**Kick-off: long-reach handling arm**

Moulding plants that run and repair their own machines want one machine to lift parts out of large moulding machines and stack them on pallets. We will build a floor-mounted, six-axis jointed arm for them, 150 a year. The control cabinet is a separate project.

**Work**
- Payload 100 kg, with its centre up to 250 mm beyond the tool flange.
- Flange reach 3,500 mm from the column axis.
- Column sweep of at least 280°.
- Speeds of at least 75°/s at the column, 60°/s at the two arm joints and 70°/s at the wrist joints.
- Return to a taught point within ±0.5 mm.
- The load must stay up if the power fails.

**Site**
- Mass at most 1,500 kg. Plants move machines with a lift truck.
- The base, without trailing cables, stands on a 1,200 mm square plinth centred on the column.
- The tail of the turning body stays within 800 mm of the column axis, to clear a fence.
- Supply is three-phase 400 V. Protection is IP40 to IEC 60529.

**Given interfaces**
- Eight M24 floor anchors, at ±360 by ±280 mm and ±280 by ±360 mm from the column axis.
- Tools bolt to six M8 threads on a 140 mm circle and six on a 50 mm circle. Both patterns start on the horizontal centreline.

**Upkeep**
- Plant fitters must be able to change any motor without parting the arm's links.
- The arm must still know its position after a four-week shutdown.

**Money and means**
- Works cost is at most €30,000 without the cabinet.
- We are a machine builder with large milling capacity. Tooling for raw shapes may cost €60,000 in all.
- Two fitters with one crane assemble each arm.

The designer's answer:

## What 100 kg does at 3.5 m

I set the shoulder 400 mm ahead of the column, the upper arm at 1,200 mm, the forearm at 1,666 mm and the flange 260 mm beyond the wrist. The forearm line runs 250 mm above the elbow axis. With the upper arm 75° forward, reach is 400 + 1,200 sin 75° + √(1,666² + 250²) + 260 = 3,504 mm.

The payload alone then asks:

- shoulder: 981 N × 3.354 m = 3,290 N m
- elbow: 981 × 2.195 = 2,150 N m
- wrist tilt: 981 × 0.51 = 500 N m

With the links' own weight I estimate 9,600 N m at the shoulder, 3,800 at the elbow and 545 at the wrist. The shoulder is the problem.

## Holding up the shoulder

| Question | Option | At the limit | Result |
|---|---|---|---|
| Elbow motor | At the shoulder, with a parallel link | Saves 27 kg × 9.81 × 1.16 m = 307 N m of 9,600, but adds a link and its bearings | Loses |
| | At the elbow | Fewer joints to wear | Chosen |
| Weight torque | Larger drive only | Needs about twice a 4,900 N m reducer | Loses on cost |
| | Counterweight 0.5 m behind | 6,140 / (9.81 × 0.5) = 1,252 kg | Breaks the mass limit |
| | Gas cylinder | Compact, but plants must recharge it | Loses on upkeep |
| | Steel springs | Fit in a 210 mm barrel | Chosen |

Three nested springs, 190, 146 and 101 mm outside, give 47 N/mm together. They pull the rod with 14.5 kN when the arm is upright and 24 kN when it is fully forward. There the pull acts 256 mm from the shoulder axis: 24 kN × 0.256 m = 6,140 N m. The outer spring then carries about 12 kN, or 8 × 12,000 × 170 / (π × 20³) = 650 MPa of shear before curvature correction. With it, the three springs range from 450 to 810 MPa over the arm's travel, the inner one highest. That calls for shot-peened and preset spring steel, and for a fatigue life worked out with the spring maker.

The barrel swings between two cheeks on the turret. Its tail reaches √(645² + 230²) = 685 mm from the column axis.

## Six drives, three motor types

Each axis has a bought servo motor with a spring-applied brake, and a bought cycloidal reducer whose main bearings also carry the joint. Available torque is motor torque × ratio × 0.8, or the reducer's rating if that is lower.

| Axis | Weight asks, N m | Motor gives, N m | Reducer rating, N m | Speed, °/s |
|---|---|---|---|---|
| 1 column | 0 | 28 × 155.4 × 0.8 = 3,480 | 4,400 | 85 |
| 2 shoulder | 4,300 beside the springs, at the worst angle (estimate) | 35 × 192.75 × 0.8 = 5,400 | 4,900 | 70 |
| 3 elbow | 3,800 (estimate) | 28 × 192.75 × 0.8 = 4,320 | 4,900 | 70 |
| 4 forearm roll | 545 (estimate) | 4.8 × 185.4 × 0.8 = 710 | 1,250 | 82 |
| 5 wrist tilt | 545 (estimate) | 4.8 × 169.2 × 0.8 = 650 | 784 | 99 |
| 6 flange | 0, load on axis | 4.8 × 121 × 0.8 = 465 | 412 | 124 |

Axes 2 and 3 share a reducer type, and axes 4 to 6 share a motor. This cuts both cost and the plant's spares.

The bearings of axis 4 see an estimated tilting moment of 2,850 N m against a rating of 4,400. At the shoulder, eighteen M12 screws on a 112 mm radius hold 18 × 60 kN × 0.15 × 0.112 m = 18 kN m by friction. The peak is 12.25 kN m, and six M16 screws help.

On axes 1 and 4 a pinion drives a hollow centre gear ahead of the reducer. On axis 1 the 0.2 mm of tooth play at 130.5 mm radius is divided by 37.5, which leaves 0.14 mm at the flange. Behind the reducer, the same play would show as 5.4 mm.

## Iron near the floor, aluminium beyond the elbow

The forearm's cone has a volume of about π(91² − 79²) × 646 mm³. That is 11 kg in aluminium and 29 kg in iron. The wrist castings hang further out still, and the elbow has only about 500 N m to spare, so all three are aluminium. The payload bends the cone's thin end to only about 7 MPa.

At 150 a year and €60,000 for tooling, seven large shapes call for sand patterns, not metal dies.

| Pieces | Material | Process, and what it asks |
|---|---|---|
| Base, turret, upper arm, elbow housing | Ductile iron | Sand cast and milled: 1.2° draft, 4 mm stock, openings for cores |
| Forearm tube, wrist body, tilting housing | Aluminium A356, T6 | Sand cast and milled: washers on milled seats under the flange screws |
| Roll ring, tool flange, cable tubes, spring plate, gland | Steel C45 | Turned, then drilled |
| Pins, rod eye, end washers | 42CrMo4 | Turned |
| Pinions | 16MnCr5 | Hobbed, case-hardened, bore ground last |
| Balancer barrel and its fittings | S355 | Sawn, cut or turned; welded, then honed |
| Front plate, conduit brackets and their plates | S355 | Laser-cut; milled or bent as needed |
| Rod | Hardened shaft steel | Sawn, tapped in its soft core |
| Springs | Spring steel | Hot-coiled, ground ends |
| Covers, socket panel, clamp and tie plates, motor plate, zero marks | S235 | Laser-cut; milled or bent as needed |
| Belt cover | Aluminium 5052 | Laser-cut, pocketed for the pulleys |

The base has four diagonal feet to reach the anchors. The connector box sits between the rear two, and tunnels through the base take a lift truck's tines.

## Cables through two turning joints

An outside cable loop would have to swing round the column through the whole sweep. I run the harness up a tube of 100 mm bore through axis 1 instead, with a loop inside the base drum to take up the twist. It climbs the arm in clamped conduit. The wrist's cables pass through a 45 mm bore in axis 4. They are a harness of their own, with plugs behind the elbow cover, so they can be replaced while the arm's own cables stay in place.

## Built by two fitters, repaired by the plant

The base goes down first, then reducer 1. Two dowels stand 30 mm out of that reducer and guide the turret before it meets the centre gear's bearing. The upper arm follows. Elbow and wrist are built on the bench and hung on. The balancer comes after them, with a split collar holding its rod out until the eye is pinned. The first build must show that two fitters and one crane are enough.

Every motor is held by four screws. Motor 4 is behind the elbow cover. Motor 5 also needs its belt cover, belt and cable tie plate off. The link must be propped first, because the brake leaves with the motor. At the shoulder a prop isn't enough, because the springs pull a leaned-back arm forward: turret and upper arm need a bolt-on strut that holds axis 2 both ways at whatever angle it stopped, sized for springs and weight together.

Axes 1 to 3 are zeroed with a 10 mm gauge pin, axes 4 to 6 by engraved marks. Two battery cells keep the turn counts, each behind its own diode, so one can be changed while the other holds. Six encoders × 0.1 mA × 672 h = 0.4 Ah, and an AA lithium cell holds about 2 Ah.

## Check against the brief

| Target | Verdict |
|---|---|
| 100 kg, 250 mm beyond the flange | Rated torque met, using estimated link weights; tightest at the elbow, 3,800 of 4,320 N m. The tilting load on the column reducer's bearings is still to be checked with its maker |
| Reach 3,500 mm | Met, 3,504 mm |
| Sweep 280° | 320° as drawn; check that 280° is left once the column's cables are re-laid |
| Speeds 75 / 60 / 70°/s | Met in short moves, 85 / 70 / at least 82°/s. At 60°/s and full load the elbow takes 3,800 × 1.05 / 0.8 = 5.0 kW from a 4.4 kW motor, and the shoulder 4,300 × 1.05 / 0.8 = 5.6 kW from a 5.5 kW motor, so heating over a work cycle must be worked out |
| ±0.5 mm | To be tested |
| Load held without power | Brake on every axis, its torque still to be specified (motor 2 needs 4,300 / 192.75 = 22 N m); to be tested |
| 1,500 kg | Met, 1,305 kg without cables, which leaves 195 kg for them and the thicker pedestal; weigh the first arm |
| Plinth 1,200 mm | Met, furthest point 515 mm behind the axis |
| Tail 800 mm | Met, 685 mm |
| 400 V | Met, all six motors are 400 V types |
| IP40 | Missed, gaps may not pass 1 mm: the column's cable tube is open by 25 mm under its clamp plate, and motor 5's plate by 2 mm at each side. Both need covers and the balancer's 8 mm hole a breather, then a test |
| Anchors, tool threads | Met, eight 26 mm holes and six M8 on each circle, placed as given |
| Motor change | Missed at motor 2, which waits for its strut; met for the other five, and the links stay joined |
| Four-week shutdown | Met, 0.4 Ah needed |
| €30,000; €60,000 tooling | Not costed, quotes needed before release; served by sand patterns, shared drives, springs and laser-cut sheet |

Weak spots, all still open:

- At the ends of travel the column's cable loop bends to about 66 mm radius, where 105 is usual. The elbow's bends to 125 instead of 149. Both need a flex test. They carry 400 V, and worn insulation with a broken earth core could make the arm live, so both must first be re-laid to the usual radii; at the column that may cost sweep, and the brief leaves only 40° to give.
- At axis 1's peak torque the shoulder pedestal carries an estimated 125 MPa, and 150 at one corner. That stress reverses with every swing and is about what ductile iron endures at a notch, and a crack would bring down the arm: the pedestal needs thicker walls and a rounder corner, sized for fatigue, which adds weight to the turret. The model below still lacks this, the shoulder strut, the re-laid cables and the covers and breather for IP40, and all four hold up its release.
- No encoder sits on the output side, so reducer wear goes unmeasured and eats into the ±0.5 mm. The manual must add a dial-gauge check of play, with a limit for changing the reducer.

design.py (build123d, millimetres) builds the pieces and their assembly, and ends with product, the parts list, where each made piece names the folder of its shop programs. Its other words: bodies: what moves as one, the first standing still; joins: how the copies of a body hold; joints: a tree, each at 0 in the pose drawn; loops: pins that close a linkage; couples: gears, screws, belts and cables; springs: their two ends; order: each copy with the way it comes from, and how far; show: about six seconds of the product at work; stands: false if it is held, hung or bolted down; mounted: what a wall, door or bench holds; yearly: how many are made in a year; spec: the ratings, loads, sizes and flows of such a product; drives: what moves each axis; tools: tool points with their payload; harnesses: wires and cables with their ends, holds and runs, cut to length. Part 1 of 4:

FILE: design.py
"""Six-axis long-reach handling arm: 100 kg at 3500 mm.

Each link has its own frame: x forward, y toward the upper arm's side and z up, with the upper arm
upright and the forearm level. A casting is drawn as poured, and its table of cuts is then taken off it.
"""

from functools import cache
from math import acos, asin, atan2, cos, degrees, dist, pi, radians, sin, sqrt, tan
from typing import NamedTuple

from build123d import *


# ---------------------------------------------------------------- axes
SHOULDER_X, SHOULDER_Z = 400, 620
ARM_LENGTH = 1200
FOREARM_Y, FOREARM_Z = -120, 250  # axis 4, beside axis 1 and above axis 3
FOREARM_LENGTH = 1666
FLANGE_X = 260
LEAN_BACK, ELBOW_UP, WRIST_UP = 30, -0.8, 34
CENTRE, SHOULDER, FOREARM_AXIS = (0, 0), (SHOULDER_X, SHOULDER_Z), (FOREARM_Y, FOREARM_Z)
TRUNNION, BALANCER_Y = (-365, 613), 125  # the balancer's pivot on the turret
EYE = (-255, -25)  # its pin on the upper arm

BASE = Rot(0, 0, 180)
ARM = BASE * Pos(SHOULDER_X, 0, SHOULDER_Z) * Rot(0, -LEAN_BACK, 0)
ELBOW = ARM * Pos(0, 0, ARM_LENGTH) * Rot(0, -ELBOW_UP, 0)
FOREARM = ELBOW * Pos(0, FOREARM_Y, FOREARM_Z)
WRIST = FOREARM * Pos(FOREARM_LENGTH, 0, 0)
HAND = WRIST * Rot(0, -WRIST_UP, 0)
PULL = (BASE.inverse() * ARM * Pos(EYE[0], 0, EYE[1])).position - Vector(TRUNNION[0], 0, TRUNNION[1])
BARREL = BASE * Pos(TRUNNION[0], BALANCER_Y, TRUNNION[1]) * Rot(0, -degrees(atan2(PULL.Z, PULL.X)), 0)
ROD = BARREL * Pos(PULL.length, 0, 0)

# ---------------------------------------------------------------- shop standards
DRAFT, STOCK, LEAD_IN, FLARE = 1.2, 4, 0.8, 14
PLAY = 0.02  # comes off every spigot; its seat is H7
BUSH_PRESS, LIP = 0.05, 0.7  # how much a bush is too large, and how far a seal's lip stands in
CORD, GROOVE = 3, (4, 2.3)  # O-rings, and the width and depth of their grooves
TAPER, TAPER_LENGTH = 20, 4  # a lead-in for O-rings, ISO 3601-2
DOWEL_FLOAT = 1  # a spigot centres, so the dowel beside it stands in a radial slot with this much room each way
MOTOR_CORD, MOTOR_GROOVE = 1.5, (2.1, 1.2)
WASHER = {6: (6.4, 12, 1.6), 10: (10.5, 20, 2)}  # ISO 7089
PITCH = {3: 0.5, 4: 0.7, 5: 0.8, 6: 1, 8: 1.25, 10: 1.5, 12: 1.75, 16: 2, 20: 2.5, 24: 3}
CLEARANCE = {3: 3.4, 4: 4.5, 5: 5.5, 6: 6.6, 8: 9, 10: 11, 12: 13.5, 16: 17.5, 20: 22}
HEAD = {3: (5.5, 2.5), 4: (7, 3), 5: (8.5, 4), 6: (10, 5), 8: (13, 6), 10: (16, 8), 12: (18, 10), 16: (24, 14), 20: (30, 17)}  # ISO 4762: head, key
WAYS = {"+X": (1, 0, 0), "-X": (-1, 0, 0), "+Y": (0, 1, 0), "-Y": (0, -1, 0), "+Z": (0, 0, 1), "-Z": (0, 0, -1)}


def ring(d, angles, about=CENTRE):
    """Points on a pitch circle."""
    return [(about[0] + d / 2 * cos(radians(a)), about[1] + d / 2 * sin(radians(a))) for a in angles]


def spaced(count, first=0, group=(0,)):
    """Angles of evenly spaced holes, or groups of holes."""
    return [first + 360 * k / count + a for k in range(count) for a in group]


def grid(width, height, about=CENTRE):
    """The corners of a rectangle."""
    return [(about[0] + u * width / 2, about[1] + v * height / 2) for u, v in ((1, 1), (-1, 1), (-1, -1), (1, -1))]


def below(side, top, depth):
    """The coordinate that lies so deep under a face that looks to this side."""
    return top - depth if side[0] == "+" else top + depth


def plane(axis, level):
    return {"X": Plane.YZ.offset(level), "Y": Plane.XZ.offset(-level), "Z": Plane.XY.offset(level)}[axis]


def spot(axis, at, level):
    return plane(axis, level).from_local_coords(at)


class Cut(NamedTuple):
    """A machined feature. Its places are (y, z) on an X side, (x, z) on a Y side and (x, y) on a Z side."""

    kind: str  # milled: face, bore, seat (a fit), pilot (a spigot), pocket, slot, spot, back (a face behind a bore),
    # line (a fit that is finished right through), oblong (a slot whose flanks fit), lead (a lead-in), taper (a flat one, for O-rings),
    # flare (one that widens away from its side), sink (the broken edge of a hole); drilled: drill, ream, tap
    side: str
    at: list  # centres, the corners of a pocket or the ends of a slot
    top: float
    depth: float
    d: float  # of a pocket: twice its corner radius
    pitch: float = 0  # of a fine thread


def faced(side, at, level, d):
    """A round face, cleared of its stock."""
    return Cut("face", side, at, below(side, level, -STOCK - 2), STOCK + 2, d)


def flat(side, corners, level):
    """A face of any outline, cleared of its stock."""
    return faced(side, corners, level, 22)._replace(kind="pocket")


def dowel_slot(side, at, top, depth, d):
    """Clocks a piece on a dowel, and leaves the centring to the spigot on the axis"""
    angle = degrees(atan2(at[1], at[0]))
    return Cut("oblong", side, ring(2 * DOWEL_FLOAT, spaced(2, angle), at), top, depth, d + PLAY)


class Screws(NamedTuple):
    """A set of class 12.9 socket cap screws, set with thread-locker. Their heads bear at top, on that side; they clamp grip."""

    frame: Location
    side: str
    at: list
    top: float
    size: int
    length: int
    grip: float

    def clear(self):
        return Cut("drill", self.side, self.at, self.top, self.grip, CLEARANCE[self.size])

    def tapped(self, depth=0):
        depth = depth or self.length - self.grip + 2 * PITCH[self.size]
        return Cut("tap", self.side, self.at, below(self.side, self.top, self.grip), depth, self.size)

    def sunk(self, depth, d=0):
        return Cut("spot", self.side, self.at, below(self.side, self.top, -depth), depth, d or HEAD[self.size][0] + 2)

    def washer_seats(self, depth):
        _, outside, thickness = WASHER[self.size]
        return Cut("spot", self.side, self.at, below(self.side, self.top, thickness - depth), depth, outside + 1)


class Port(NamedTuple):
    """A grease port for a DIN 906 M10x1 taper plug."""

    frame: Location
    side: str
    at: tuple
    top: float
    depth: float

    def cuts(self):
        mouth = below(self.side, self.top, -3)
        return [Cut("drill", self.side, [self.at], mouth, self.depth + 3, 9), Cut("tap", self.side, [self.at], mouth, 12, 10, 1)]


# ---------------------------------------------------------------- motors and reducers
class Motor(NamedTuple):
    """An AC servo motor with brake and absolute encoder: flange on z = 0, shaft up, sockets toward +x."""

    side: float
    length: float
    flange: float
    pilot: float
    circle: float
    screw: int
    shaft: float
    shaft_length: float
    key: tuple  # DIN 6885: width, height above the shaft
    end_screw: int
    encoder_d: float
    sockets: tuple  # power, encoder: diameter and the middle of the mouth


ENCODER_LENGTH, PILOT_HEIGHT, SHAFT_SHOULDER = 35, 3, 5
LARGE_MOTOR = Motor(180, 265, 18, 114.3, 200, 12, 35, 79, (10, 3), 12, 100, ((36, (135, 0, -185)), (26, (105, 0, -283))))
LONG_MOTOR = LARGE_MOTOR._replace(length=370, sockets=((36, (135, 0, -290)), (26, (105, 0, -388))))
SMALL_MOTOR = Motor(100, 185, 10, 95, 115, 8, 19, 45, (6, 2.5), 6, 80, ((26, (75, 16, -115)), (22, (70, 16, -203))))


class Reducer(NamedTuple):
    """A two-stage cycloidal reducer: the case's seat on z = 0, the carrier's face above it."""

    flange_d: float
    flange: float
    spigot_d: float
    spigot: float
    nose_d: float
    nose: float
    bearing: tuple  # each of the two main bearings: bore, outside, width
    carrier_d: float
    face: float
    hollow: float
    case_holes: tuple  # screw, pitch circle, angles
    carrier_holes: tuple
    face_ring: float  # bore of the O-ring in the carrier's face
    case_rings: tuple = (-9,)  # levels of the O-rings on the spigot
    dowels: tuple = ()  # places of the guide dowels in the carrier's face


BASE_REDUCER = Reducer(545, 20, 440, 70, 450, 21, (344, 400, 22), 470, 52, 110, (20, 510, spaced(18, 5)),
                       ((16, 430, spaced(4, 57, (-8, 0, 8))),), 400, (-12, -52), ring(430, spaced(2, 12)))
ARM_REDUCER = Reducer(325, 30, 284, 42, 276, 60, (222, 262, 20), 248, 70, 62, (12, 304, spaced(24, 7.5)),
                      ((12, 224, spaced(3, 270, (-30, -18, -6, 6, 18, 30))), (16, 176, spaced(3, 270, (-10, 10)))), 80)
ROLL_REDUCER = Reducer(242, 18, 204, 22, 202, 50, (150, 190, 18), 176, 56, 58, (10, 224, spaced(12, 15)), ((12, 140, spaced(12)),), 100)
TILT_REDUCER = Reducer(189, 18, 160, 20, 158, 38, (116, 146, 14), 140, 43, 33, (8, 174, spaced(16)), ((10, 108, spaced(3, 0, (-25, 0, 25))),), 50)
HAND_REDUCER = Reducer(190, 18, 160, 20, 156, 38, (116, 142, 12), 126, 43, 33, (8, 175, spaced(16)), ((12, 98, spaced(2, 0, (-35, 35))), (12, 86, spaced(2))), 50)
BASE_RATIO, ARM_RATIO, ROLL_RATIO, TILT_RATIO, HAND_RATIO = 37.5, 192.75, 45, 141, 121
GUIDE_DOWEL, GUIDE_PROUD = (12, 50), 30  # both lead the turret down before it meets the centre gear's bearing
GUIDE_HOLE = 13  # the first dowel clocks the turret; the second stands free in this hole


class Gears(NamedTuple):
    """A motor's pinion and the centre gear of a hollow reducer"""

    module: float
    pinion: int
    wheel: int
    width: float
    hub_d: float
    bearing: tuple  # the centre gear stands between two of these, one in the housing and one in the carrier

    @property
    def distance(self):
        return self.module * (self.pinion + self.wheel) / 2


BASE_GEARS = Gears(3, 21, 87, 26, 54, (150, 190, 20))
ROLL_GEARS = Gears(1.5, 25, 103, 16, 32, (70, 90, 10))
BACKLASH, KEY_PLAY = 0.1, 0.3
END_FLOAT = 0.5  # behind a centre gear's bearing in the housing, so that the pair is never nipped
END_WASHERS = (9, 6)  # thick enough to bridge the bores of pinions and pulleys


def case_places(reducer, about=CENTRE):
    return ring(*reducer.case_holes[1:], about)


def carrier_places(reducer, row=0, about=CENTRE, turn=0):
    _, circle, angles = reducer.carrier_holes[row]
    return ring(circle, [a + turn for a in angles], about)


def motor_places(motor, about=CENTRE):
    return ring(motor.circle, spaced(4, 45), about)


# ---------------------------------------------------------------- base
DRUM_D, DRUM_TOP_D, DRUM_WALL, DRUM_Z, BASE_TOP = 592, 566, 16, 12, 195
FOOT_TIP, FOOT_WIDTH, FOOT_HEIGHT, FOOT_CORNER, SOLE_FROM, BASE_PARTING = 495, 204, 56, 22, 322, 49
ANCHORS, ANCHOR_D = grid(720, 560) + grid(560, 720), 26  # for M24
FORK_LENGTH, FORK_Y, FORK_TOP = 202, 398, 177
FORK_WAY = [(250, 70), (384, 70), (384, 160), (250, 155)]  # for a fork lift's tines
BOX_X, BOX_WIDTH, BOX_Z, BOX_WALL, BOX_BREAK = -436, 200, (40, 160), 15, 1
HATCH, HATCH_SIZE, HATCH_Z = (-338, 0), (100, 190), 176
NOTCH_X, NOTCH_WIDTH, NOTCH_Z = 280, 76, 114
BASE_DRAIN = (22, 157)  # meets the reducer's grease hole between its two O-rings
DRAIN_RELIEF = 8  # each flank of the groove that keeps the lower O-ring off this hole's edge on its way in
SKIRT_Z, EARTH = 135, (-335, 62)  # lower end of the reducer's seat; the earth screw on a boss in the box
EARTH_Z, LUG, LOCK_WASHER = BOX_Z[0] + BOX_WALL + 2, 1, (6.1, 11.8, 1.6)  # DIN 46234 lug, DIN 127 washer
THIN_SHEET, SHEET, BRACKET_SHEET, PLATE = 2, 3, 5, 5
BEND_RADIUS = 1.5  # in thicknesses
BOX_MIDDLE = (0, sum(BOX_Z) / 2)
SOCKETS = [(y, BOX_MIDDLE[1]) for y in (46, -46)]  # heavy-duty housings, size 16B
SOCKET_FLANGE, SOCKET_HOLES, SOCKET_WINDOW, SOCKET_HEIGHT = (43, 113), (32, 103), (35, 86), 29
BOARD_SIZE, BOARD_HOLES, BOARD_THICKNESS, BOARD_POST = (60, 130), (50, 120), 1.6, 8
CELLS, CELL_PEG = [(-12, -18), (12, -18)], (6, 23.25)  # two AA holders

# ---------------------------------------------------------------- turret
RIM_D, RIM_Z, NECK_D, DECK_Z = 600, (237, 255), 496, (299, 325)
TURRET_SEAT, UNDERSIDE_Z, RIM_LUG_Z = BASE_TOP + BASE_REDUCER.face, 239, 217
GEAR_ROOM_Z, TUBE_PAD_Z = 300, 334
GEAR_BOSS_R, GEAR_BOSS_Z = (116, 100), 333  # carries the deck's wall over the centre gear's upper bearing: its foot and top
MOTOR_1_TURN, MOTOR_1_Z = 282, 350
MOTOR_1 = ring(2 * BASE_GEARS.distance, [MOTOR_1_TURN])[0]
SHOULDER_D = 380
MOTOR_Y, CASE_Y, GREASE_Y = -47, 73, -16  # axes 2 and 3: motor flange, reducer seat, floor of the grease room
CARRIER_Y = CASE_Y + ARM_REDUCER.face
ARM_SEAL = (60, 120, 12)
CHEEK_GAP, CHEEK, CHEEK_BOSS_D = 250, 45, 152
NEAR_CHEEK = (BALANCER_Y + CHEEK_GAP / 2, BALANCER_Y + CHEEK_GAP / 2 + CHEEK)
FAR_CHEEK = (BALANCER_Y - CHEEK_GAP / 2, BALANCER_Y - CHEEK_GAP / 2 - CHEEK)
CHEEK_PAD_Y, SIDE_PAD, REAR_PAD = 301, (40, 438), (-262, 384)
BASE_TUBE = (BASE_REDUCER.hollow, 100, 138, 208)  # outside, bore, flange, length under the flange
TUBE_FLANGE, TUBE_CIRCLE, CLAMP_POST = 8, 124, 25
CLAMP_POSTS = ring(TUBE_CIRCLE, spaced(3, 90))
CLAMP_PLATE_D = 148
LOOP_GRIP, LOOP_GLAND = 37, (58, 92, 76, 36)  # the bore that squeezes the wrapped harness of axis 1; its gland: body, flange, screw circle, length
CLAMP_Z = TUBE_PAD_Z + TUBE_FLANGE + CLAMP_POST

# ---------------------------------------------------------------- balancer, along x from the trunnions
BARREL_D, BARREL_WALL, BARREL_X = 210, 8, (-268, 330)  # cold-drawn tube, EN 10305-1
TUBE_BORE = BARREL_D - 2 * BARREL_WALL
BARREL_BORE = TUBE_BORE + 0.5  # honed after welding
END_CAP, BARREL_FLANGE, FRONT_PLATE, PLATE_SIDE, PLATE_CORNER = 12, 24, 26, 218, 32
PLATE_X, PLATE_SPIGOT = BARREL_X[1] + BARREL_FLANGE, (198, 4)  # the spigot centres the rod's bush on the bore
SEAT_X = PLATE_X - PLATE_SPIGOT[1]
GLAND_X, GLAND_D, GLAND, WIPER = PLATE_X + FRONT_PLATE, 98, 10, (40, 48, 6)
BOSS_D, BOSS_Y = 70, (100, 122)
PIN_SHOULDER = CHEEK + CHEEK_GAP / 2 - BOSS_Y[1] - 0.5  # leaves the welded barrel 0.5 a side
TRUNNION_D, TRUNNION_CAP_D, TRUNNION_CIRCLE, PIN_CAP = 50, 138, 116, 10
PIVOT_BUSH = (40, 46, 20)
ROD_D, ROD_LENGTH, GUIDE_BUSH = 40, 636, (40.08, 50, 25)
EYE_D, EYE_NECK_D, EYE_WIDTH, EYE_SHANK, EYE_STUD, EYE_BUSH = 78, 56, 40, 95, 40, (40, 46, 40)
PISTON, BAND = 20, (BARREL_BORE - 3.2, BARREL_BORE - 0.2, 9.7)  # the spring plate, and the band on which it slides
PISTON_X = -EYE_SHANK - ROD_LENGTH - PISTON
SPRING_LENGTH = SEAT_X - PULL.length - PISTON_X
GUIDE_TUBE, GUIDE_SEAT = (110, 104, 290), (105, 16)  # outside, bore, length; the step of the spring plate that it is pressed on


class Spring(NamedTuple):
    """A shot-peened, preset and greased compression spring with closed and ground ends."""

    outside: float
    wire: float
    coils: int
    free: float
    recess: float = 0  # of its seat in the front plate
    step: float = 0  # of its seat on the spring plate

    @property
    def fitted(self):
        return SPRING_LENGTH + self.recess - self.step


# The barrel guides the outer spring, and the guide tube stands between the other two. Together 47 N/mm: the rod pulls
# 14.5 kN with the arm upright and 24 kN with it fully forward, at 450 to 810 MPa of shear
SPRINGS = {"Outer spring": Spring(190, 20, 14, 910), "Middle spring": Spring(146, 16, 18, 885, 2), "Inner spring": Spring(101, 11, 26, 895, 4, GUIDE_SEAT[1])}
SADDLE_X, SADDLE = -52, 25

# ---------------------------------------------------------------- upper arm, along z from axis 2
HEAD_CENTRE = (0, ARM_LENGTH)
HUB_D, HEAD_D, WAIST, WAIST_Z, WAIST_R, ARM_WALL = 386, 314, 278, 680, 3000, 12
HUB_RECESS_D, HEAD_RECESS_D, RECESS_Y, HUB_SCREW_Y, HUB_BOSS_Y = 344, 282, 176, 169, 182
ARM_PARTING, HUB_Y, HEAD_Y = 172, 76, 119  # inner faces of the beam, its hub and its head
CROWN = [(-230, 212, 1), (0, 240, 5), (200, 274, 17), (420, 289, 25), (680, 288, 27), (930, 275, 22), (1200, 229, 4), (1390, 214, 1)]  # z, y in the middle, fall at the edges
HEAD_RAMP = [(ARM_PARTING + 1, 700), (163, 880, 600), (HEAD_Y - 1, 1095)]
CORE_HOLES, CORE_HOLE_D = [(0, z) for z in (300, 600, 900)], 100
LUG_D, LUG_Y, LUG_GAP = 112, (78, 220), 46
EYE_CAP_D, EYE_CIRCLE, EYE_TURN = 86, 66, 100
ARM_PADS, ARM_PAD_Y = (300, 900), 291
ARM_HOLDERS = [(28, 374), (6, 936)]
HOLDER_D, HOLDER_BORE, HOLDER_WIDTH, HOLDER_HEIGHT, HOLDER_HOLES, HOLDER_SCREW = 74, 42, 32, 39, 58, 5

# ---------------------------------------------------------------- elbow housing, from axis 3
ELBOW_HUB_D, ELBOW_Y, ELBOW_SIDE_Y, ELBOW_FRONT = 352, (-90, 103), 85, 298
ROLL_SEAT, ROLL_HOUSING_D = 306, 256
MOTOR_4_X, ROLL_ROOM_X = 220, 245
PINION_ROOM_X = 280  # the end of the pinion's cored room; the reducer's seat is bored past it, so that no fin stands between them
MOTOR_4 = (FOREARM_Y - ROLL_GEARS.distance, FOREARM_Z)
ELBOW_REAR, ELBOW_WALL = -38, 13
ELBOW_BOX = [(-25, 184), (-25, 360), (-118, 360), (-160, 428), (-300, 428), (-300, 152)]
VALVE_PADS = [(200, -68), (288, -68), (288, -172)]
FITTING, FITTING_Z, FITTING_HEIGHT, FITTING_HOLES = (22, -70), 368, 78, 58
ELBOW_OUTLET, OUTLET_Y, OUTLET_BUSH = (-12, 262), ELBOW_BOX[-1][0], (16, 36)  # for the cables of motor 3
ROLL_TUBE, ROLL_TUBE_CIRCLE, ROLL_SEAL, ROLL_SEAL_X = (55, 45, 84, 166), 70, (55, 72, 8), 375
ROLL_BUSH = (18, ROLL_TUBE[1])  # grips the wrist's cables in the mouth of the tube

# ---------------------------------------------------------------- forearm, along x from axis 3
RING_D, RING_X = 260, (309, 380)
TUBE_X = (RING_X[1], 1165)
TUBE_OUTSIDE = [(130, 428, 16), (110, 454, 40), (72, 1100, 60), (95, 1146, 12)]  # radius, x, blend
TUBE_INSIDE = [(50, 1135, 30), (61, 1085, 60), (97, 470, 30), (88, 425, 30)]
TUBE_PILOTS, TUBE_FLANGES, SPIGOT = (186, 112), (30, 16), 5
TUBE_CIRCLES, PAIR_TURN, PAIR = (236, 164), 45, (-17, 17)  # each flange has four pairs of screws
SCREW_POCKET, POCKET_LENGTHS, SEAT_STOCK, SEAT_CUTTER = 23, (125, 70), 2, 6
TUBE_DOWELS, DOWEL_D = [(0, 112), (0, 78)], 8

# ---------------------------------------------------------------- wrist body, from axis 5
NECK_X, WRIST_NECK_D = TUBE_X[1] - FOREARM_LENGTH, 190
WRIST_WIDTH, WRIST_REAR, WRIST_WALL, POCKET_FRONT = 202, -376, 15, -148
COVER_Y, COVER, COVER_WALL, WRIST_PARTING, TILT_SEAT = -212, 12, 3, -175, -130
WRIST_RIM = [(-125, -118), (-305, 112, 70), (-400, 120, 300), (-520, 98)]
MOTOR_5_Y, MOTOR_PLATE, MOTOR_PLATE_SIZE = -160, 10, (116, 152)
BELT_PITCH, BELT_WIDTH, BELT_Y, PULLEY_TEETH = 5, 15, -205, (30, 36)  # HTD 700-5M
MOTOR_5 = (-267.46, 0)
INPUT_BEARING, INPUT_BEARING_Y, TILT_SEAL = (20, 42, 12), -187, (25, 40, 7)  # two 6004
JACK_X, JACK_BLOCK = -192, (15, 44, 15)
CLIP, CLIP_Z = (-344, -42), 80  # the cable clamp, and its pad under the pocket's roof
TIE_PLATE_X, TIE_PLATE_Y, TIE_PLATE_Z = (-382, -330), (20, -17), -14  # its edges, the ends of its foot, the end of its leg
NECK_BUSH = (18, 48)

# ---------------------------------------------------------------- tilting housing and flange, from axis 5
HAND_HUB_D, HAND_BARREL_D, HAND_NECK_D, HAND_WALL, HAND_FLOOR = 216, 232, 194, 12, -70
TILT_WASHER_Y = HAND_FLOOR - 2
HAND_RIM = [(-125, -92), (-88, -78, 30), (-40, -11, 200), (94, 106, 10), (97, 130)]
MOTOR_6_X, HAND_ROOM_X, HAND_SEAT, HAND_SEAL = 125, 150, 189, (30, 47, 7)
HAND_CLIP, HAND_CLIP_Z = (28, 8), 90  # the cable clamp under the barrel's roof
FLANGE_D, SKIRT_D, SKIRT_X = 156, 200, (HAND_SEAT + 2, 235)
TOOL_RECESS, TOOL_PIN = (31.5, 6), (8, 10)  # both H7, to centre and clock the tool: diameter, depth
TOOL_CIRCLES = (140, 50)
TOOL_HOLES = [at for d in TOOL_CIRCLES for at in ring(d, spaced(6))]  # M8

# ---------------------------------------------------------------- ranges, stops and zero marks
LIMITS = {1: (-160, 160), 2: (-75, 30), 3: (-80, 85), 4: (-180, 180), 5: (-95, 95), 6: (-360, 360)}  # the controller's
OVERRUN, BUFFER = 3, (40, 26, 28)  # axes 1 to 3 meet a buffer so many degrees past each limit; its length, width and height
MARK_SIZE, MARK_TICK = (30, 15), 13
BUFFER_SCREWS = Screws(Location(), "+Z", ring(22, (0, 180)), 6, 6, 16, 6)
MARK_SCREWS = Screws(Location(), "+Z", ring(20, (0, 180)), SHEET, 3, 6, SHEET)


class Ledge(NamedTuple):
    """A small face that runs along a joint's axis: the seat of a buffer or a zero mark, or what strikes a buffer."""

    axis: str
    middle: tuple
    faces: float  # the angle of its normal
    level: float

    def at(self, along, out=0):
        return ring(2 * along, [self.faces + 90], ring(2 * out, [self.faces], self.middle)[0])[0]

    @property
    def place(self):
        across, normal = [spot(self.axis, way, 0) for way in ring(2, (self.faces + 90, self.faces))]
        return Location(Plane(spot(self.axis, self.middle, self.level), across, normal))

    def milled(self, side, top, floor, length=64):
        return Cut("pocket", side, [self.at(*corner) for corner in grid(length, 24, (0, 12))], top, abs(top - floor), 22)


def radial(axis, about, radius, angle, hand, level=0):
    """A ledge in a plane through the joint's axis; hand 1 faces toward rising angles."""
    return Ledge(axis, ring(2 * radius, [angle], about)[0], angle + 90 * hand, level)


def lug_outline(first, second, out, inward, outward):
    """A lug between two radial ledges that stand back to back, in rising order."""
    return outline(first.at(-inward, out), first.at(outward, out), second.at(-outward, out), second.at(inward, out))


def struck(axis, end):
    """The angle at which an axis meets its lower (0) or upper (1) buffer."""
    return LIMITS[axis][end] + (OVERRUN if end else -OVERRUN)


BASE_STOP_R, ARM_STOP_R, BASE_STOP_Z, SHOULDER_STOP_Y, ELBOW_STOP_Y = 310, 220, 189, 44, 90  # radii, and the levels where the buffers begin
BASE_STOPS, SHOULDER_STOPS, ELBOW_STOPS = (262, 278), (0, 141), (-101, -91)
BASE_SEATS = [radial("Z", CENTRE, BASE_STOP_R, angle, hand, BASE_STOP_Z + BUFFER[1] / 2) for angle, hand in zip(BASE_STOPS, (-1, 1))]
SHOULDER_SEATS = [radial("Y", SHOULDER, ARM_STOP_R, angle, hand, SHOULDER_STOP_Y + BUFFER[1] / 2) for angle, hand in zip(SHOULDER_STOPS, (1, -1))]
ELBOW_SEATS = [radial("Y", HEAD_CENTRE, ARM_STOP_R, angle, hand, ELBOW_STOP_Y + BUFFER[1] / 2) for angle, hand in zip(ELBOW_STOPS, (-1, 1))]
BASE_STRIKER = [radial("Z", CENTRE, BASE_STOP_R, BASE_STOPS[end] + struck(1, end), hand) for end, hand in ((1, -1), (0, 1))]
ARM_STRIKER = [radial("Y", CENTRE, ARM_STOP_R, SHOULDER_STOPS[end] - struck(2, end), hand) for end, hand in ((0, -1), (1, 1))]
ELBOW_STRIKERS = [radial("Y", CENTRE, ARM_STOP_R, ELBOW_STOPS[1 - end] - struck(3, end), hand) for end, hand in ((0, -1), (1, 1))]
BUFFERS = [*[("Turret", BASE, seat) for seat in BASE_SEATS + SHOULDER_SEATS], *[("Upper arm", ARM, seat) for seat in ELBOW_SEATS]]

# Axes 1 to 3 are at zero when a gauge pin passes through a reamed hole in both links
ZERO_PIN = 10
BASE_PIN, SHOULDER_PIN, ELBOW_PIN = ring(2 * 316, [sum(BASE_STOPS) / 2])[0], (-200, -70), ring(2 * 198, [sum(ELBOW_STOPS) / 2])[0]

ROLL_MARK_R, TILT_MARK_R, HAND_MARK_R = 127, 106.5, 98.8
ROLL_MARKS = Ledge("X", (FOREARM_Y, FOREARM_Z + ROLL_MARK_R), 90, ROLL_SEAT - 7), Ledge("X", (0, ROLL_MARK_R), 90, RING_X[0] + 7)
TILT_MARKS = [Ledge("Y", (0, TILT_MARK_R), 90, y) for y in (TILT_SEAT - 8, TILT_SEAT + 9)]
HAND_MARKS = [Ledge("X", (HAND_MARK_R, 0), 0, x) for x in (HAND_SEAT - 7, SKIRT_X[0] + 7)]
MARKS = [("Elbow housing", ELBOW, ROLL_MARKS[0]), ("Roll ring", FOREARM, ROLL_MARKS[1]), ("Wrist body", WRIST, TILT_MARKS[0]),
         ("Tilting housing", HAND, TILT_MARKS[1]), ("Tilting housing", HAND, HAND_MARKS[0]), ("Tool flange", HAND, HAND_MARKS[1])]


def holder_screws(frame):
    return Screws(frame, "+Z", ring(HOLDER_HOLES, (0, 180)), 15, HOLDER_SCREW, 20, 15)


# Conduit holders stand on z = 0, and the conduit runs along their y.
BASE_HOLDER_X, FAR_HOLDER, CHEEK_CLAMP = -310, (-290, 455), (-60, 650)
SIDE_REACH, SIDE_HOLDER = 80, (-19, 384)
REAR_BEND, REAR_LEG = 45, 48
HUB_WEB_Z, HUB_PLATE_Y, HUB_HOLDER_Z = ARM_LENGTH + 24, HUB_BOSS_Y + 87, ARM_LENGTH + 68
REAR_KNEE = Pos(REAR_PAD[0] - 26, CHEEK_PAD_Y + BRACKET_SHEET / 2, REAR_PAD[1]) * Rot(0, 0, 180 - REAR_BEND)
HOLDERS = {
    "Far": BASE * Pos(FAR_HOLDER[0], FAR_CHEEK[1], FAR_HOLDER[1]) * Rot(90, 0, 90),
    "Rear": BASE * REAR_KNEE * Location(Plane((REAR_LEG + BRACKET_SHEET / 2, 24, 0), (0, 0, 1), (1, 0, 0))),
    "Side": BASE * Pos(SIDE_HOLDER[0], CHEEK_PAD_Y + SIDE_REACH, SIDE_HOLDER[1]) * Rot(-90, 0, 90),
    "Lower": ARM * Pos(ARM_HOLDERS[0][0], ARM_PAD_Y + PLATE, ARM_HOLDERS[0][1]) * Rot(-90, 0, 0),
    "Upper": ARM * Pos(ARM_HOLDERS[1][0], ARM_PAD_Y + PLATE, ARM_HOLDERS[1][1]) * Rot(-90, 0, 0),
    "Hub": ARM * Pos(0, HUB_PLATE_Y + PLATE, HUB_HOLDER_Z) * Rot(-90, 0, 0),
}
LOOP_START = BASE * Pos(BASE_HOLDER_X, 0, BOX_Z[0] + BOX_WALL) * Rot(0, 0, 90)
CLAMP_SIZE, CLAMP_HOLES = (42, 18, 25), 30
CLAMPS = {  # cable clamps stand likewise: place, bore
    "Cheek": (BASE * Pos(CHEEK_CLAMP[0], FAR_CHEEK[1], CHEEK_CLAMP[1]) * Rot(90, 0, 90), 19),
    "Pocket": (WRIST * Pos(*CLIP, CLIP_Z) * Rot(180, 0, 90), 14),
    "Hand": (HAND * Pos(*HAND_CLIP, HAND_CLIP_Z) * Rot(180, 0, 0), 14),
}

# ---------------------------------------------------------------- screws: frame, side, places, top, size, length, grip
HUB_WEB = HUB_SCREW_Y - CARRIER_Y
ROLL_FACE, TILT_FACE, HAND_FACE = ROLL_SEAT + ROLL_REDUCER.face, TILT_SEAT + TILT_REDUCER.face, HAND_SEAT + HAND_REDUCER.face
TUBE_GRIPS = [flange + WASHER[10][2] for flange in TUBE_FLANGES]
COVER_HOLES = ring(186, (-60, 0, 60)) + ring(186, (120, 180, 240), (WRIST_REAR, 0)) + grid(170, 186, (WRIST_REAR / 2, 0))
SCREWS = {
    "Base screw": Screws(BASE, "+Z", case_places(BASE_REDUCER), BASE_TOP + 20, 20, 45, 20),
    "Floor plate screw": Screws(BASE, "-Z", ring(DRUM_D - DRUM_WALL - 2, spaced(8)), DRUM_Z - THIN_SHEET, 5, 12, THIN_SHEET),
    "Panel screw": Screws(BASE, "-X", grid(BOX_WIDTH - BOX_WALL, 70, BOX_MIDDLE), BOX_X - PLATE, 6, 16, PLATE),
    "Socket screw": Screws(BASE, "-X", [p for s in SOCKETS for p in grid(*SOCKET_HOLES, s)], BOX_X - PLATE - 5, 4, 10, 5),
    "Earth screw": Screws(BASE, "+Z", [EARTH], EARTH_Z + LUG + LOCK_WASHER[2], 6, 14, LUG + LOCK_WASHER[2]),  # set dry; the lug lies on a masked spot face
    "Lid screw": Screws(BASE, "+Z", grid(50, HATCH_SIZE[1] - BOX_WALL, HATCH), HATCH_Z + SHEET, 5, 12, SHEET),
    "Post screw": Screws(BASE, "+Z", grid(*BOARD_HOLES, HATCH), HATCH_Z + SHEET, 3, 6, SHEET),
    "Board screw": Screws(BASE, "-Z", grid(*BOARD_HOLES, HATCH), HATCH_Z - BOARD_POST - BOARD_THICKNESS, 3, 5, BOARD_THICKNESS),
    "Turret screw": Screws(BASE, "+Z", carrier_places(BASE_REDUCER), TURRET_SEAT + 76, 16, 100, 76),
    "Base tube screw": Screws(BASE, "+Z", ring(TUBE_CIRCLE, spaced(3, 30)), TUBE_PAD_Z + TUBE_FLANGE, 6, 14, TUBE_FLANGE),
    "Clamp plate screw": Screws(BASE, "+Z", CLAMP_POSTS, CLAMP_Z + PLATE, 6, 14, PLATE),
    "Loop gland screw": Screws(BASE, "+Z", ring(LOOP_GLAND[2], spaced(4, 45)), CLAMP_Z + PLATE + 6, 5, 12, 6),
    "Motor 1 screw": Screws(BASE, "+Z", motor_places(LARGE_MOTOR, MOTOR_1), MOTOR_1_Z + 18, 12, 35, 18),
    "Shoulder case screw": Screws(BASE, "+Y", case_places(ARM_REDUCER, SHOULDER), CASE_Y + 30, 12, 50, 30),
    "Motor 2 screw": Screws(BASE, "-Y", motor_places(LONG_MOTOR, SHOULDER), MOTOR_Y - 18, 12, 35, 18),
    "Near trunnion screw": Screws(BASE, "+Y", ring(TRUNNION_CIRCLE, spaced(4), TRUNNION), NEAR_CHEEK[1] + PIN_CAP, 8, 25, PIN_CAP),
    "Far trunnion screw": Screws(BASE, "-Y", ring(TRUNNION_CIRCLE, spaced(4), TRUNNION), FAR_CHEEK[1] - PIN_CAP, 8, 25, PIN_CAP),
    "Side bracket screw": Screws(BASE, "+Y", grid(16, 44, SIDE_PAD), CHEEK_PAD_Y + BRACKET_SHEET, 6, 16, BRACKET_SHEET),
    "Rear bracket screw": Screws(BASE, "+Y", ring(44, (90, 270), REAR_PAD), CHEEK_PAD_Y + BRACKET_SHEET, 8, 20, BRACKET_SHEET),
    "Front plate screw": Screws(BARREL, "+X", grid(184, 128) + grid(128, 184), GLAND_X - 8, 10, 40, FRONT_PLATE - 8),
    "Gland screw": Screws(BARREL, "+X", ring(80, spaced(6, 30)), GLAND_X + GLAND, 6, 20, GLAND),
    "Piston screw": Screws(ROD, "-X", [CENTRE], PISTON_X, 20, 60, PISTON),
    "Hub screw": Screws(ARM, "+Y", carrier_places(ARM_REDUCER), HUB_SCREW_Y, 12, 45, HUB_WEB),
    "Large hub screw": Screws(ARM, "+Y", carrier_places(ARM_REDUCER, 1), HUB_SCREW_Y, 16, 45, HUB_WEB),
    "Head screw": Screws(ARM, "+Y", carrier_places(ARM_REDUCER, 0, HEAD_CENTRE, 180), HUB_SCREW_Y, 12, 45, HUB_WEB),
    "Large head screw": Screws(ARM, "+Y", carrier_places(ARM_REDUCER, 1, HEAD_CENTRE, 180), HUB_SCREW_Y, 16, 45, HUB_WEB),
    "Eye pin screw": Screws(ARM, "+Y", ring(EYE_CIRCLE, spaced(4, EYE_TURN), EYE), LUG_Y[1] + PIN_CAP, 8, 25, PIN_CAP),
    "Lower plate screw": Screws(ARM, "+Y", ring(80, (0, 180), (0, ARM_PADS[0])), ARM_PAD_Y + PLATE, 10, 20, PLATE),
    "Upper plate screw": Screws(ARM, "+Y", ring(80, (0, 180), (0, ARM_PADS[1])), ARM_PAD_Y + PLATE, 10, 20, PLATE),
    "Hub bracket screw": Screws(ARM, "+Y", ring(28, (0, 180), (0, ARM_LENGTH - 22)), HUB_BOSS_Y + BRACKET_SHEET, 8, 20, BRACKET_SHEET),
    "Hub plate screw": Screws(ARM, "+Y", ring(16, (90, 270), (48, HUB_HOLDER_Z - 10)), HUB_PLATE_Y + PLATE, 5, 12, PLATE),
    "Elbow case screw": Screws(ELBOW, "+Y", case_places(ARM_REDUCER), CASE_Y + 30, 12, 50, 30),
    "Motor 3 screw": Screws(ELBOW, "-Y", motor_places(LARGE_MOTOR), MOTOR_Y - 18, 12, 35, 18),
    "Motor 4 screw": Screws(ELBOW, "-X", motor_places(SMALL_MOTOR, MOTOR_4), MOTOR_4_X - 10, 8, 22, 10),
    "Roll tube screw": Screws(ELBOW, "-X", ring(ROLL_TUBE_CIRCLE, spaced(3), FOREARM_AXIS), MOTOR_4_X - TUBE_FLANGE, 4, 16, TUBE_FLANGE),
    "Roll case screw": Screws(ELBOW, "+X", case_places(ROLL_REDUCER, FOREARM_AXIS), ROLL_SEAT + 18, 10, 35, 18),
    "Elbow cover screw": Screws(ELBOW, "-X", [(-31.5, 210), (-31.5, 335), (-180, 421.5), (-293.5, 400), (-293.5, 190), (-160, 174.8)], ELBOW_REAR - SHEET, 5, 12, SHEET),
    "Fitting screw": Screws(ELBOW, "+Z", grid(FITTING_HOLES, FITTING_HOLES, FITTING), FITTING_Z + 5, 5, 12, 5),
    "Roll carrier screw": Screws(FOREARM, "+X", carrier_places(ROLL_REDUCER), RING_X[1] + SPIGOT, 12, 40, RING_X[1] + SPIGOT - ROLL_FACE),
    "Forearm screw": Screws(FOREARM, "+X", ring(TUBE_CIRCLES[0], spaced(4, PAIR_TURN, PAIR)), TUBE_X[0] + TUBE_GRIPS[0], 10, 50, TUBE_GRIPS[0]),
    "Wrist screw": Screws(FOREARM, "-X", ring(TUBE_CIRCLES[1], spaced(4, PAIR_TURN, PAIR)), TUBE_X[1] - TUBE_GRIPS[1], 10, 40, TUBE_GRIPS[1]),
    "Tilt case screw": Screws(WRIST, "+Y", case_places(TILT_REDUCER), TILT_SEAT + 18, 8, 35, 18),
    "Retainer screw": Screws(WRIST, "-Y", ring(56, spaced(4, 45)), INPUT_BEARING_Y - SHEET, 4, 12, SHEET),
    "Motor 5 screw": Screws(WRIST, "+Y", motor_places(SMALL_MOTOR, MOTOR_5), MOTOR_5_Y + 10, 8, 20, 10),
    "Motor plate screw": Screws(WRIST, "-Y", grid(80, 128, MOTOR_5), MOTOR_5_Y - MOTOR_PLATE - WASHER[6][2], 6, 22, MOTOR_PLATE + WASHER[6][2]),
    "Jack block screw": Screws(WRIST, "-Y", ring(28, (90, 270), (JACK_X, 0)), MOTOR_5_Y - JACK_BLOCK[2], 5, 22, JACK_BLOCK[2]),
    "Belt cover screw": Screws(WRIST, "-Y", COVER_HOLES, COVER_Y - COVER / 2, 5, 16, COVER / 2),
    "Tie plate screw": Screws(WRIST, "-Z", grid(38, 15, (sum(TIE_PLATE_X) / 2, 5)), CLIP_Z - SHEET, 4, 12, SHEET),
    "Tilt carrier screw": Screws(HAND, "+Y", carrier_places(TILT_REDUCER, turn=90), TILT_WASHER_Y + WASHER[10][2], 10, 30, TILT_WASHER_Y + WASHER[10][2] - TILT_FACE),
    "Motor 6 screw": Screws(HAND, "-X", motor_places(SMALL_MOTOR), MOTOR_6_X - 10, 8, 25, 10),
    "Hand case screw": Screws(HAND, "+X", case_places(HAND_REDUCER), HAND_SEAT + 18, 8, 35, 18),
    "Flange screw": Screws(HAND, "+X", carrier_places(HAND_REDUCER) + carrier_places(HAND_REDUCER, 1), FLANGE_X - 13, 12, 30, FLANGE_X - 13 - HAND_FACE),
    **{f"{name} clamp screw": Screws(frame, "+Z", ring(CLAMP_HOLES, (0, 180)), CLAMP_SIZE[2], 5, 35, CLAMP_SIZE[2]) for name, (frame, _) in CLAMPS.items()},
    **{f"{name} holder screw": holder_screws(frame) for name, frame in HOLDERS.items()},
    "Loop holder screw": holder_screws(LOOP_START),
}
PORTS = {  # each grease room has one to fill it and one to let the old grease out
    "base": [Port(BASE, "+X", BASE_DRAIN, NOTCH_X - 1, 62)],
    "turret": [Port(BASE, "+Z", (-95, -85), DECK_Z[1] - 2, 30), Port(BASE, "-Y", (SHOULDER_X + 112, SHOULDER_Z + 50), MOTOR_Y + 1, 34)],
    "upper arm": [Port(ARM, "+Y", CENTRE, HUB_BOSS_Y - 1, 40)],
    "elbow": [Port(ELBOW, "-X", (5, 0), 2 - ELBOW_HUB_D / 2, 48), Port(ELBOW, "+Z", (262, FOREARM_Y), FOREARM_Z + ROLL_HOUSING_D / 2 - 2, 46),
              Port(ELBOW, "-Y", (30, 108), MOTOR_Y + 1, 34), Port(ELBOW, "-Y", (262, FOREARM_Z), MOTOR_4[0] - 44, 22)],
    "forearm": [Port(WRIST, "-Y", at, INPUT_BEARING_Y + 4, 31) for at in ring(124, (90, 270))],  # under the belt cover
    "hand": [Port(HAND, "+Y", (156, 8), HAND_NECK_D / 2 - 2, 26), Port(HAND, "-Y", (156, -8), 2 - HAND_NECK_D / 2, 26),
             Port(HAND, "-Z", (-10, -95), 2.5 - HAND_HUB_D / 2, 30)],  # drains what gets past the seal of reducer 5
}


# ================================================================ sketches and features
def outline(*corners, r=0):
    """A polygon; a third number rounds that corner, r all the others."""
    with BuildSketch() as sketch:
        with BuildLine():
            Polyline(*[c[:2] for c in corners], close=True)
        make_face()
        for c in corners:
            if radius := c[2] if len(c) > 2 else r:
                fillet(sketch.vertices().sort_by_distance((*c[:2], 0))[0], radius)
    return sketch.sketch


def discs(d, *centres):
    with BuildSketch() as sketch:
        with Locations(*(centres or [CENTRE])):
            Circle(d / 2)
    return sketch.sketch


def hexagon(across):
    return outline(*ring(2 * across / sqrt(3), spaced(6)))


def wrap(*circles):
    """The outline that runs anticlockwise round circles (x, y, radius); a negative radius is a hollow, 0 a corner."""
    runs = []
    for a, b in zip(circles, circles[1:] + circles[:1]):
        turn = atan2(b[1] - a[1], b[0] - a[0]) - asin((b[2] - a[2]) / dist(a[:2], b[:2]))
        runs.append([Vector(c[0] + c[2] * sin(turn), c[1] - c[2] * cos(turn)) for c in (a, b)])
    with BuildSketch() as sketch:
        with BuildLine():
            for (start, end), (onward, _) in zip(runs, runs[1:] + runs[:1]):
                Line(start, end)
                if end != onward:
                    TangentArc(end, onward, tangent=end - start)
        make_face()
    return sketch.sketch


def slab(sketch, axis, start, end, draft=0, mode=Mode.ADD):
    """Extrudes a sketch along an axis; with draft it narrows toward its end."""
    way = Vector(WAYS[("+" if end > start else "-") + axis])
    faces = [f if f.normal_at().dot(way) > 0 else -f for f in (plane(axis, start) * sketch).faces()]
    return extrude(faces, amount=abs(end - start), dir=way, taper=draft, mode=mode)


def hollow(sketch, axis, start, end, draft=0):
    return slab(sketch, axis, start, end, draft, Mode.SUBTRACT)


def parted(sketch, axis, start, parting, end):
    """A body with draft to both sides of the parting."""
    slab(sketch, axis, parting, start, DRAFT)
    slab(sketch, axis, parting, end, DRAFT)


def turned(profile, axis="Z", at=CENTRE, mode=Mode.ADD):
    """Revolves corners (radius, level) about an axis."""
    origin, way = spot(axis, at, 0), Vector(WAYS["+" + axis])
    across = Vector(WAYS["-X" if axis == "Z" else "-Z"])
    return revolve(Plane(origin, across, across.cross(way)) * outline(*profile), Axis(origin, way), mode=mode)


def machine(cuts):
    """Takes machined features off the piece in hand."""
    for cut in cuts:
        axis, floor = cut.side[1], below(cut.side, cut.top, cut.depth)
        if cut.kind in ("seat", "pilot"):
            far, lead = (0, LEAD_IN) if cut.kind == "seat" else (0.9 * cut.d, -LEAD_IN)
            wall = [(cut.d / 2, floor), (cut.d / 2, below(cut.side, cut.top, LEAD_IN)), (cut.d / 2 + lead, cut.top)]
            for at in cut.at:
                turned([(far, floor), *wall, (far, cut.top)], axis, at, Mode.SUBTRACT)
        elif cut.kind == "lead":
            turned([(0, floor), (cut.d / 2, floor), (cut.d / 2 + LEAD_IN, cut.top), (0, cut.top)], axis, *cut.at, Mode.SUBTRACT)
        elif cut.kind == "taper":
            turned([(0, floor), (cut.d / 2, floor), (cut.d / 2 + cut.depth * tan(radians(TAPER)), cut.top), (0, cut.top)], axis, *cut.at, Mode.SUBTRACT)
        elif cut.kind == "flare":
            turned([(0, floor), (cut.d / 2 + cut.depth * tan(radians(FLARE)), floor), (cut.d / 2, cut.top), (0, cut.top)], axis, *cut.at, Mode.SUBTRACT)
        elif cut.kind in ("slot", "oblong"):
            hollow(wrap(*[(*at, cut.d / 2) for at in cut.at]), axis, cut.top, floor)
        else:
            hollow(outline(*cut.at, r=cut.d / 2) if cut.kind == "pocket" else discs(cut.d, *cut.at), axis, cut.top, floor)


def ledge_taps(piece):
    """The tapped holes for a piece's buffers and zero marks, each pair with the frame of its ledge."""
    return [(fixing.tapped(depth), seat.place) for seats, fixing, depth in ((BUFFERS, BUFFER_SCREWS, 12), (MARKS, MARK_SCREWS, 6)) for name, _, seat in seats if name == piece]


def drill_aslant(holes):
    for cut, place in holes:
        extrude(Plane(place) * discs(cut.d, *cut.at), amount=-cut.depth, mode=Mode.SUBTRACT)


def rim(part, axis, level):
    """The edges that lie in one plane."""
    return [e for e in part.edges() if all(abs(getattr(e @ t, axis) - level) < 0.01 for t in (0, 0.3, 0.7, 1))]


def tapped(*names):
    return [SCREWS[name].tapped() for name in names]


def ports(body):
    return [cut for port in PORTS[body] for cut in port.cuts()]


def wet_motor_seat(side, at, top, d):
    """For a motor whose flange shuts a gear room: an O-ring lies in a step round its pilot"""
    width, depth = MOTOR_GROOVE
    return [Cut("bore", side, [at], top, depth, d + 2 * width), Cut("seat", side, [at], below(side, top, depth - 0.5), 4.5, d)]


def arm_drive_cuts(at):
    """Seats for the reducer, the input seal and the motor of axes 2 and 3, cut in line from one side"""
    seal_floor = GREASE_Y - ARM_SEAL[2]
    return [Cut("seat", "+Y", [at], CASE_Y, ARM_REDUCER.spigot + 3, ARM_REDUCER.spigot_d),
            faced("+Y", [at], GREASE_Y, ARM_SEAL[1] + 28),
            Cut("seat", "+Y", [at], GREASE_Y, ARM_SEAL[2], ARM_SEAL[1]),
            Cut("line", "+Y", [at], seal_floor, seal_floor - MOTOR_Y + 1, LARGE_MOTOR.pilot),
            Cut("lead", "-Y", [at], MOTOR_Y, LEAD_IN, LARGE_MOTOR.pilot)]


# ================================================================ base
def foot_outline(angle, start, grow=0):
    tip, half = FOOT_TIP + grow, FOOT_WIDTH / 2 + grow
    corners = [(start, -half), (tip - FOOT_CORNER, -half), (tip, FOOT_CORNER - half), (tip, half - FOOT_CORNER), (tip - FOOT_CORNER, half), (start, half)]
    return [tuple(Vector(c).rotate(Axis.Z, angle))[:2] for c in corners]


def box_outline(inset=0):
    return outline(*grid(BOX_WIDTH - 2 * inset, BOX_Z[1] - BOX_Z[0] - 2 * inset, BOX_MIDDLE), r=6)

@cache
def base_casting():
    top, outer, bore = BASE_TOP + STOCK, DRUM_D / 2, BASE_REDUCER.spigot_d / 2 - STOCK
    with BuildPart() as room:
        turned([(0, 0), (outer - DRUM_WALL, 0), (outer - DRUM_WALL - 6, 120, 25), (bore + 34, SKIRT_Z, 10), (bore, SKIRT_Z), (bore, top + 1), (0, top + 1)])
        wall, floor = [level - DRUM_WALL for level in FORK_WAY[0]]
        for hand in (1, -1):  # it runs on under the fork ways, so that their walls stay even
            hollow(outline((hand * wall, floor, DRUM_WALL + 10), (hand * outer, floor), (hand * outer, top + 1), (hand * wall, top + 1)), "X", -outer, outer)
    with BuildPart() as rib:
        slab(outline(*grid(130, 30, (330, 0))), "Z", BASE_PARTING, 140, DRAFT)
        hollow(outline((284, 141), (308, 76, 40), (400, FOOT_HEIGHT - 1), (400, 141)), "Y", -20, 20)
        fillet([e for e in rib.edges() if e.center().Z > FOOT_HEIGHT + 1 and e.center().X > 280 and abs(e.center().Y) > 5], 5)
    with BuildPart() as foot:
        parted(outline(*foot_outline(0, 230), r=14), "Z", -STOCK, BASE_PARTING, FOOT_HEIGHT)
        fillet(rim(foot, "Z", FOOT_HEIGHT), 6)
    with BuildPart() as heel:  # blends a foot into the drum
        turned([(260, BASE_PARTING), (330, BASE_PARTING), (330, FOOT_HEIGHT - 1), (outer - 0.5, FOOT_HEIGHT + 1, 16), (outer - 5, 90), (260, 90)])
        slab(outline(*grid(120, FOOT_WIDTH - 14, (290, 0))), "Z", BASE_PARTING, 90, 10, Mode.INTERSECT)
    with BuildPart() as forks:
        slab(outline(*grid(FORK_LENGTH + 2, 2 * FORK_Y + 2), r=8), "Z", BASE_PARTING, FORK_TOP, DRAFT)
        fillet(rim(forks, "Z", FORK_TOP), 5)
    with BuildPart() as box:  # a cast chamfer runs out in the milled face, so that this has no sharp edge
        parted(outline(*grid(180, BOX_WIDTH + 4, (BOX_X - STOCK + 89, 0))), "Z", BOX_Z[0], BASE_PARTING, BOX_Z[1])
        grow = 2 * (180 - BOX_BREAK)
        slab(outline(*grid(BOX_WIDTH + grow, BOX_Z[1] - BOX_Z[0] + grow, BOX_MIDDLE)), "X", BOX_X + 180, BOX_X - 2 * STOCK, 45, Mode.INTERSECT)
    with BuildPart() as base:
        turned([(0, DRUM_Z - STOCK), (outer - 1, DRUM_Z - STOCK), (outer, BASE_PARTING), (DRUM_TOP_D / 2, top), (0, top)])
        for angle in spaced(4, 45):
            add([piece.part.rotate(Axis.Z, angle) for piece in (foot, heel, rib)])
            hollow(outline(*grid(SOLE_FROM - 200, 240, ((SOLE_FROM + 200) / 2, 0))).rotate(Axis.Z, angle), "Z", -STOCK, DRUM_Z - STOCK, 10)
        add(forks.part)
        slab(lug_outline(*BASE_STRIKER, 0.4 - BUFFER[2], 36, 14), "Z", FORK_TOP - 6, RIM_LUG_Z - STOCK, DRAFT)  # the stop of axis 1
        add(box.part)
        slab(outline(*grid(HATCH_SIZE[0] + 30, HATCH_SIZE[1] + 2, (HATCH[0] + 14, 0)), r=8), "Z", BOX_Z[1], HATCH_Z + STOCK, DRAFT)
        hollow(outline(*grid(40, NOTCH_WIDTH, (NOTCH_X + 20, 0)), r=5), "Z", top, NOTCH_Z, DRAFT)
        add(room.part, mode=Mode.SUBTRACT)
        for hand in (1, -1):
            hollow(outline(*[(hand * y, z) for y, z in FORK_WAY], r=10), "X", -190, 190)
        hollow(box_outline(BOX_WALL), "X", BOX_X - 10, -240)
        hollow(outline(*grid(HATCH_SIZE[0] - 2 * BOX_WALL, HATCH_SIZE[1] - 2 * BOX_WALL, HATCH), r=6), "Z", BOX_MIDDLE[1], top)
        slab(discs(20, EARTH), "Z", BOX_Z[0] + BOX_WALL, EARTH_Z + STOCK, 5)
    return base.part


BASE_TOOLING = Cut("drill", "+Z", ring(510, spaced(2, 5, (-60, -40, -20, 20, 40))), BASE_TOP + STOCK, 80, 8)  # ten screw holes go through, to hold it for milling
ANCHOR_SEATS = [Cut("face", "+Z", places, FOOT_HEIGHT, 3, 50) for places in (ANCHORS[:4], ANCHORS[4:])]
BASE_CUTS = [
    *[flat("-Z", foot_outline(angle, SOLE_FROM - 14, 12), 0) for angle in spaced(4, 45)],
    faced("-Z", [CENTRE], DRUM_Z, DRUM_D + 4),
    faced("+Z", [CENTRE], BASE_TOP, DRUM_TOP_D + 6)._replace(top=RIM_LUG_Z, depth=RIM_LUG_Z - BASE_TOP),
    Cut("line", "+Z", [CENTRE], BASE_TOP, BASE_TOP - SKIRT_Z + 2, BASE_REDUCER.spigot_d),
    Cut("taper", "+Z", [CENTRE], BASE_TOP, TAPER_LENGTH, BASE_REDUCER.spigot_d),
    *[Cut("flare", side, [CENTRE], below(side, BASE_DRAIN[1], -DRAIN_RELIEF), DRAIN_RELIEF, BASE_REDUCER.spigot_d) for side in ("+Z", "-Z")],
    flat("+Z", grid(HATCH_SIZE[0] + 3, HATCH_SIZE[1] + 24, (HATCH[0] - 1, 0)), HATCH_Z),
    *[Cut("pocket", side, grid(24, BOX_WIDTH + 30, (BOX_X - 12, 0)), top, 62, 22) for side, top in zip(("-Z", "+Z"), BOX_Z)],
    *ANCHOR_SEATS, Cut("drill", "+Z", ANCHORS, FOOT_HEIGHT - 3, FOOT_HEIGHT - 3, ANCHOR_D),
    Cut("tap", "-Z", ring(HOLDER_HOLES, (90, 270), (BASE_HOLDER_X, 0)), BOX_Z[0], BOX_WALL + 2, HOLDER_SCREW),
    Cut("spot", "+Z", [EARTH], EARTH_Z + STOCK, STOCK, 24), Cut("tap", "-Z", [EARTH], BOX_Z[0], BOX_WALL + 4, 6),
    Cut("ream", "+Z", [BASE_PIN], FORK_TOP, 12, ZERO_PIN),
    *tapped("Base screw", "Floor plate screw", "Panel screw", "Lid screw"),
    Cut("drill", "-X", SCREWS["Socket screw"].at, BOX_X, 5, 5),
    *ports("base"),
]


def make_base():
    with BuildPart() as base:
        add(base_casting())
        machine([BASE_TOOLING, *BASE_CUTS])
    return base.part


# ================================================================ turret
PEDESTAL = [(337, DECK_Z[0] + 1), (337, 333, 40), (528, 484), SHOULDER, (215, 640), (150, 530, 60), (150, DECK_Z[0] + 1)]
PEDESTAL_Y, PEDESTAL_FLOORS = (FAR_CHEEK[1] + 6, 65), (15, 15, 15, 0)
PEDESTAL_PIN, PIN_WALL = (SHOULDER_X + SHOULDER_PIN[0], SHOULDER_Z + SHOULDER_PIN[1]), 35
BUTTRESSES = [(262, 286), (308, 332)]
PEDESTAL_POCKETS = [[(349, 372), (420, 426), (349, 430)], [(286, 338), (308, 338), (333, 358), (333, 432), (286, 456)],
                    [(232, 338), (270, 338), (270, 468), (232, 510)], [(170, 338), (216, 338), (216, 535), (170, 465)]]
CHEEK_HEEL = (-257, DECK_Z[0])


def far_cheek_outline():
    return wrap((*CHEEK_HEEL, 0), (250, DECK_Z[0], 0), (250, TRUNNION[1] + CHEEK_BOSS_D / 2, 0), (*TRUNNION, CHEEK_BOSS_D / 2))
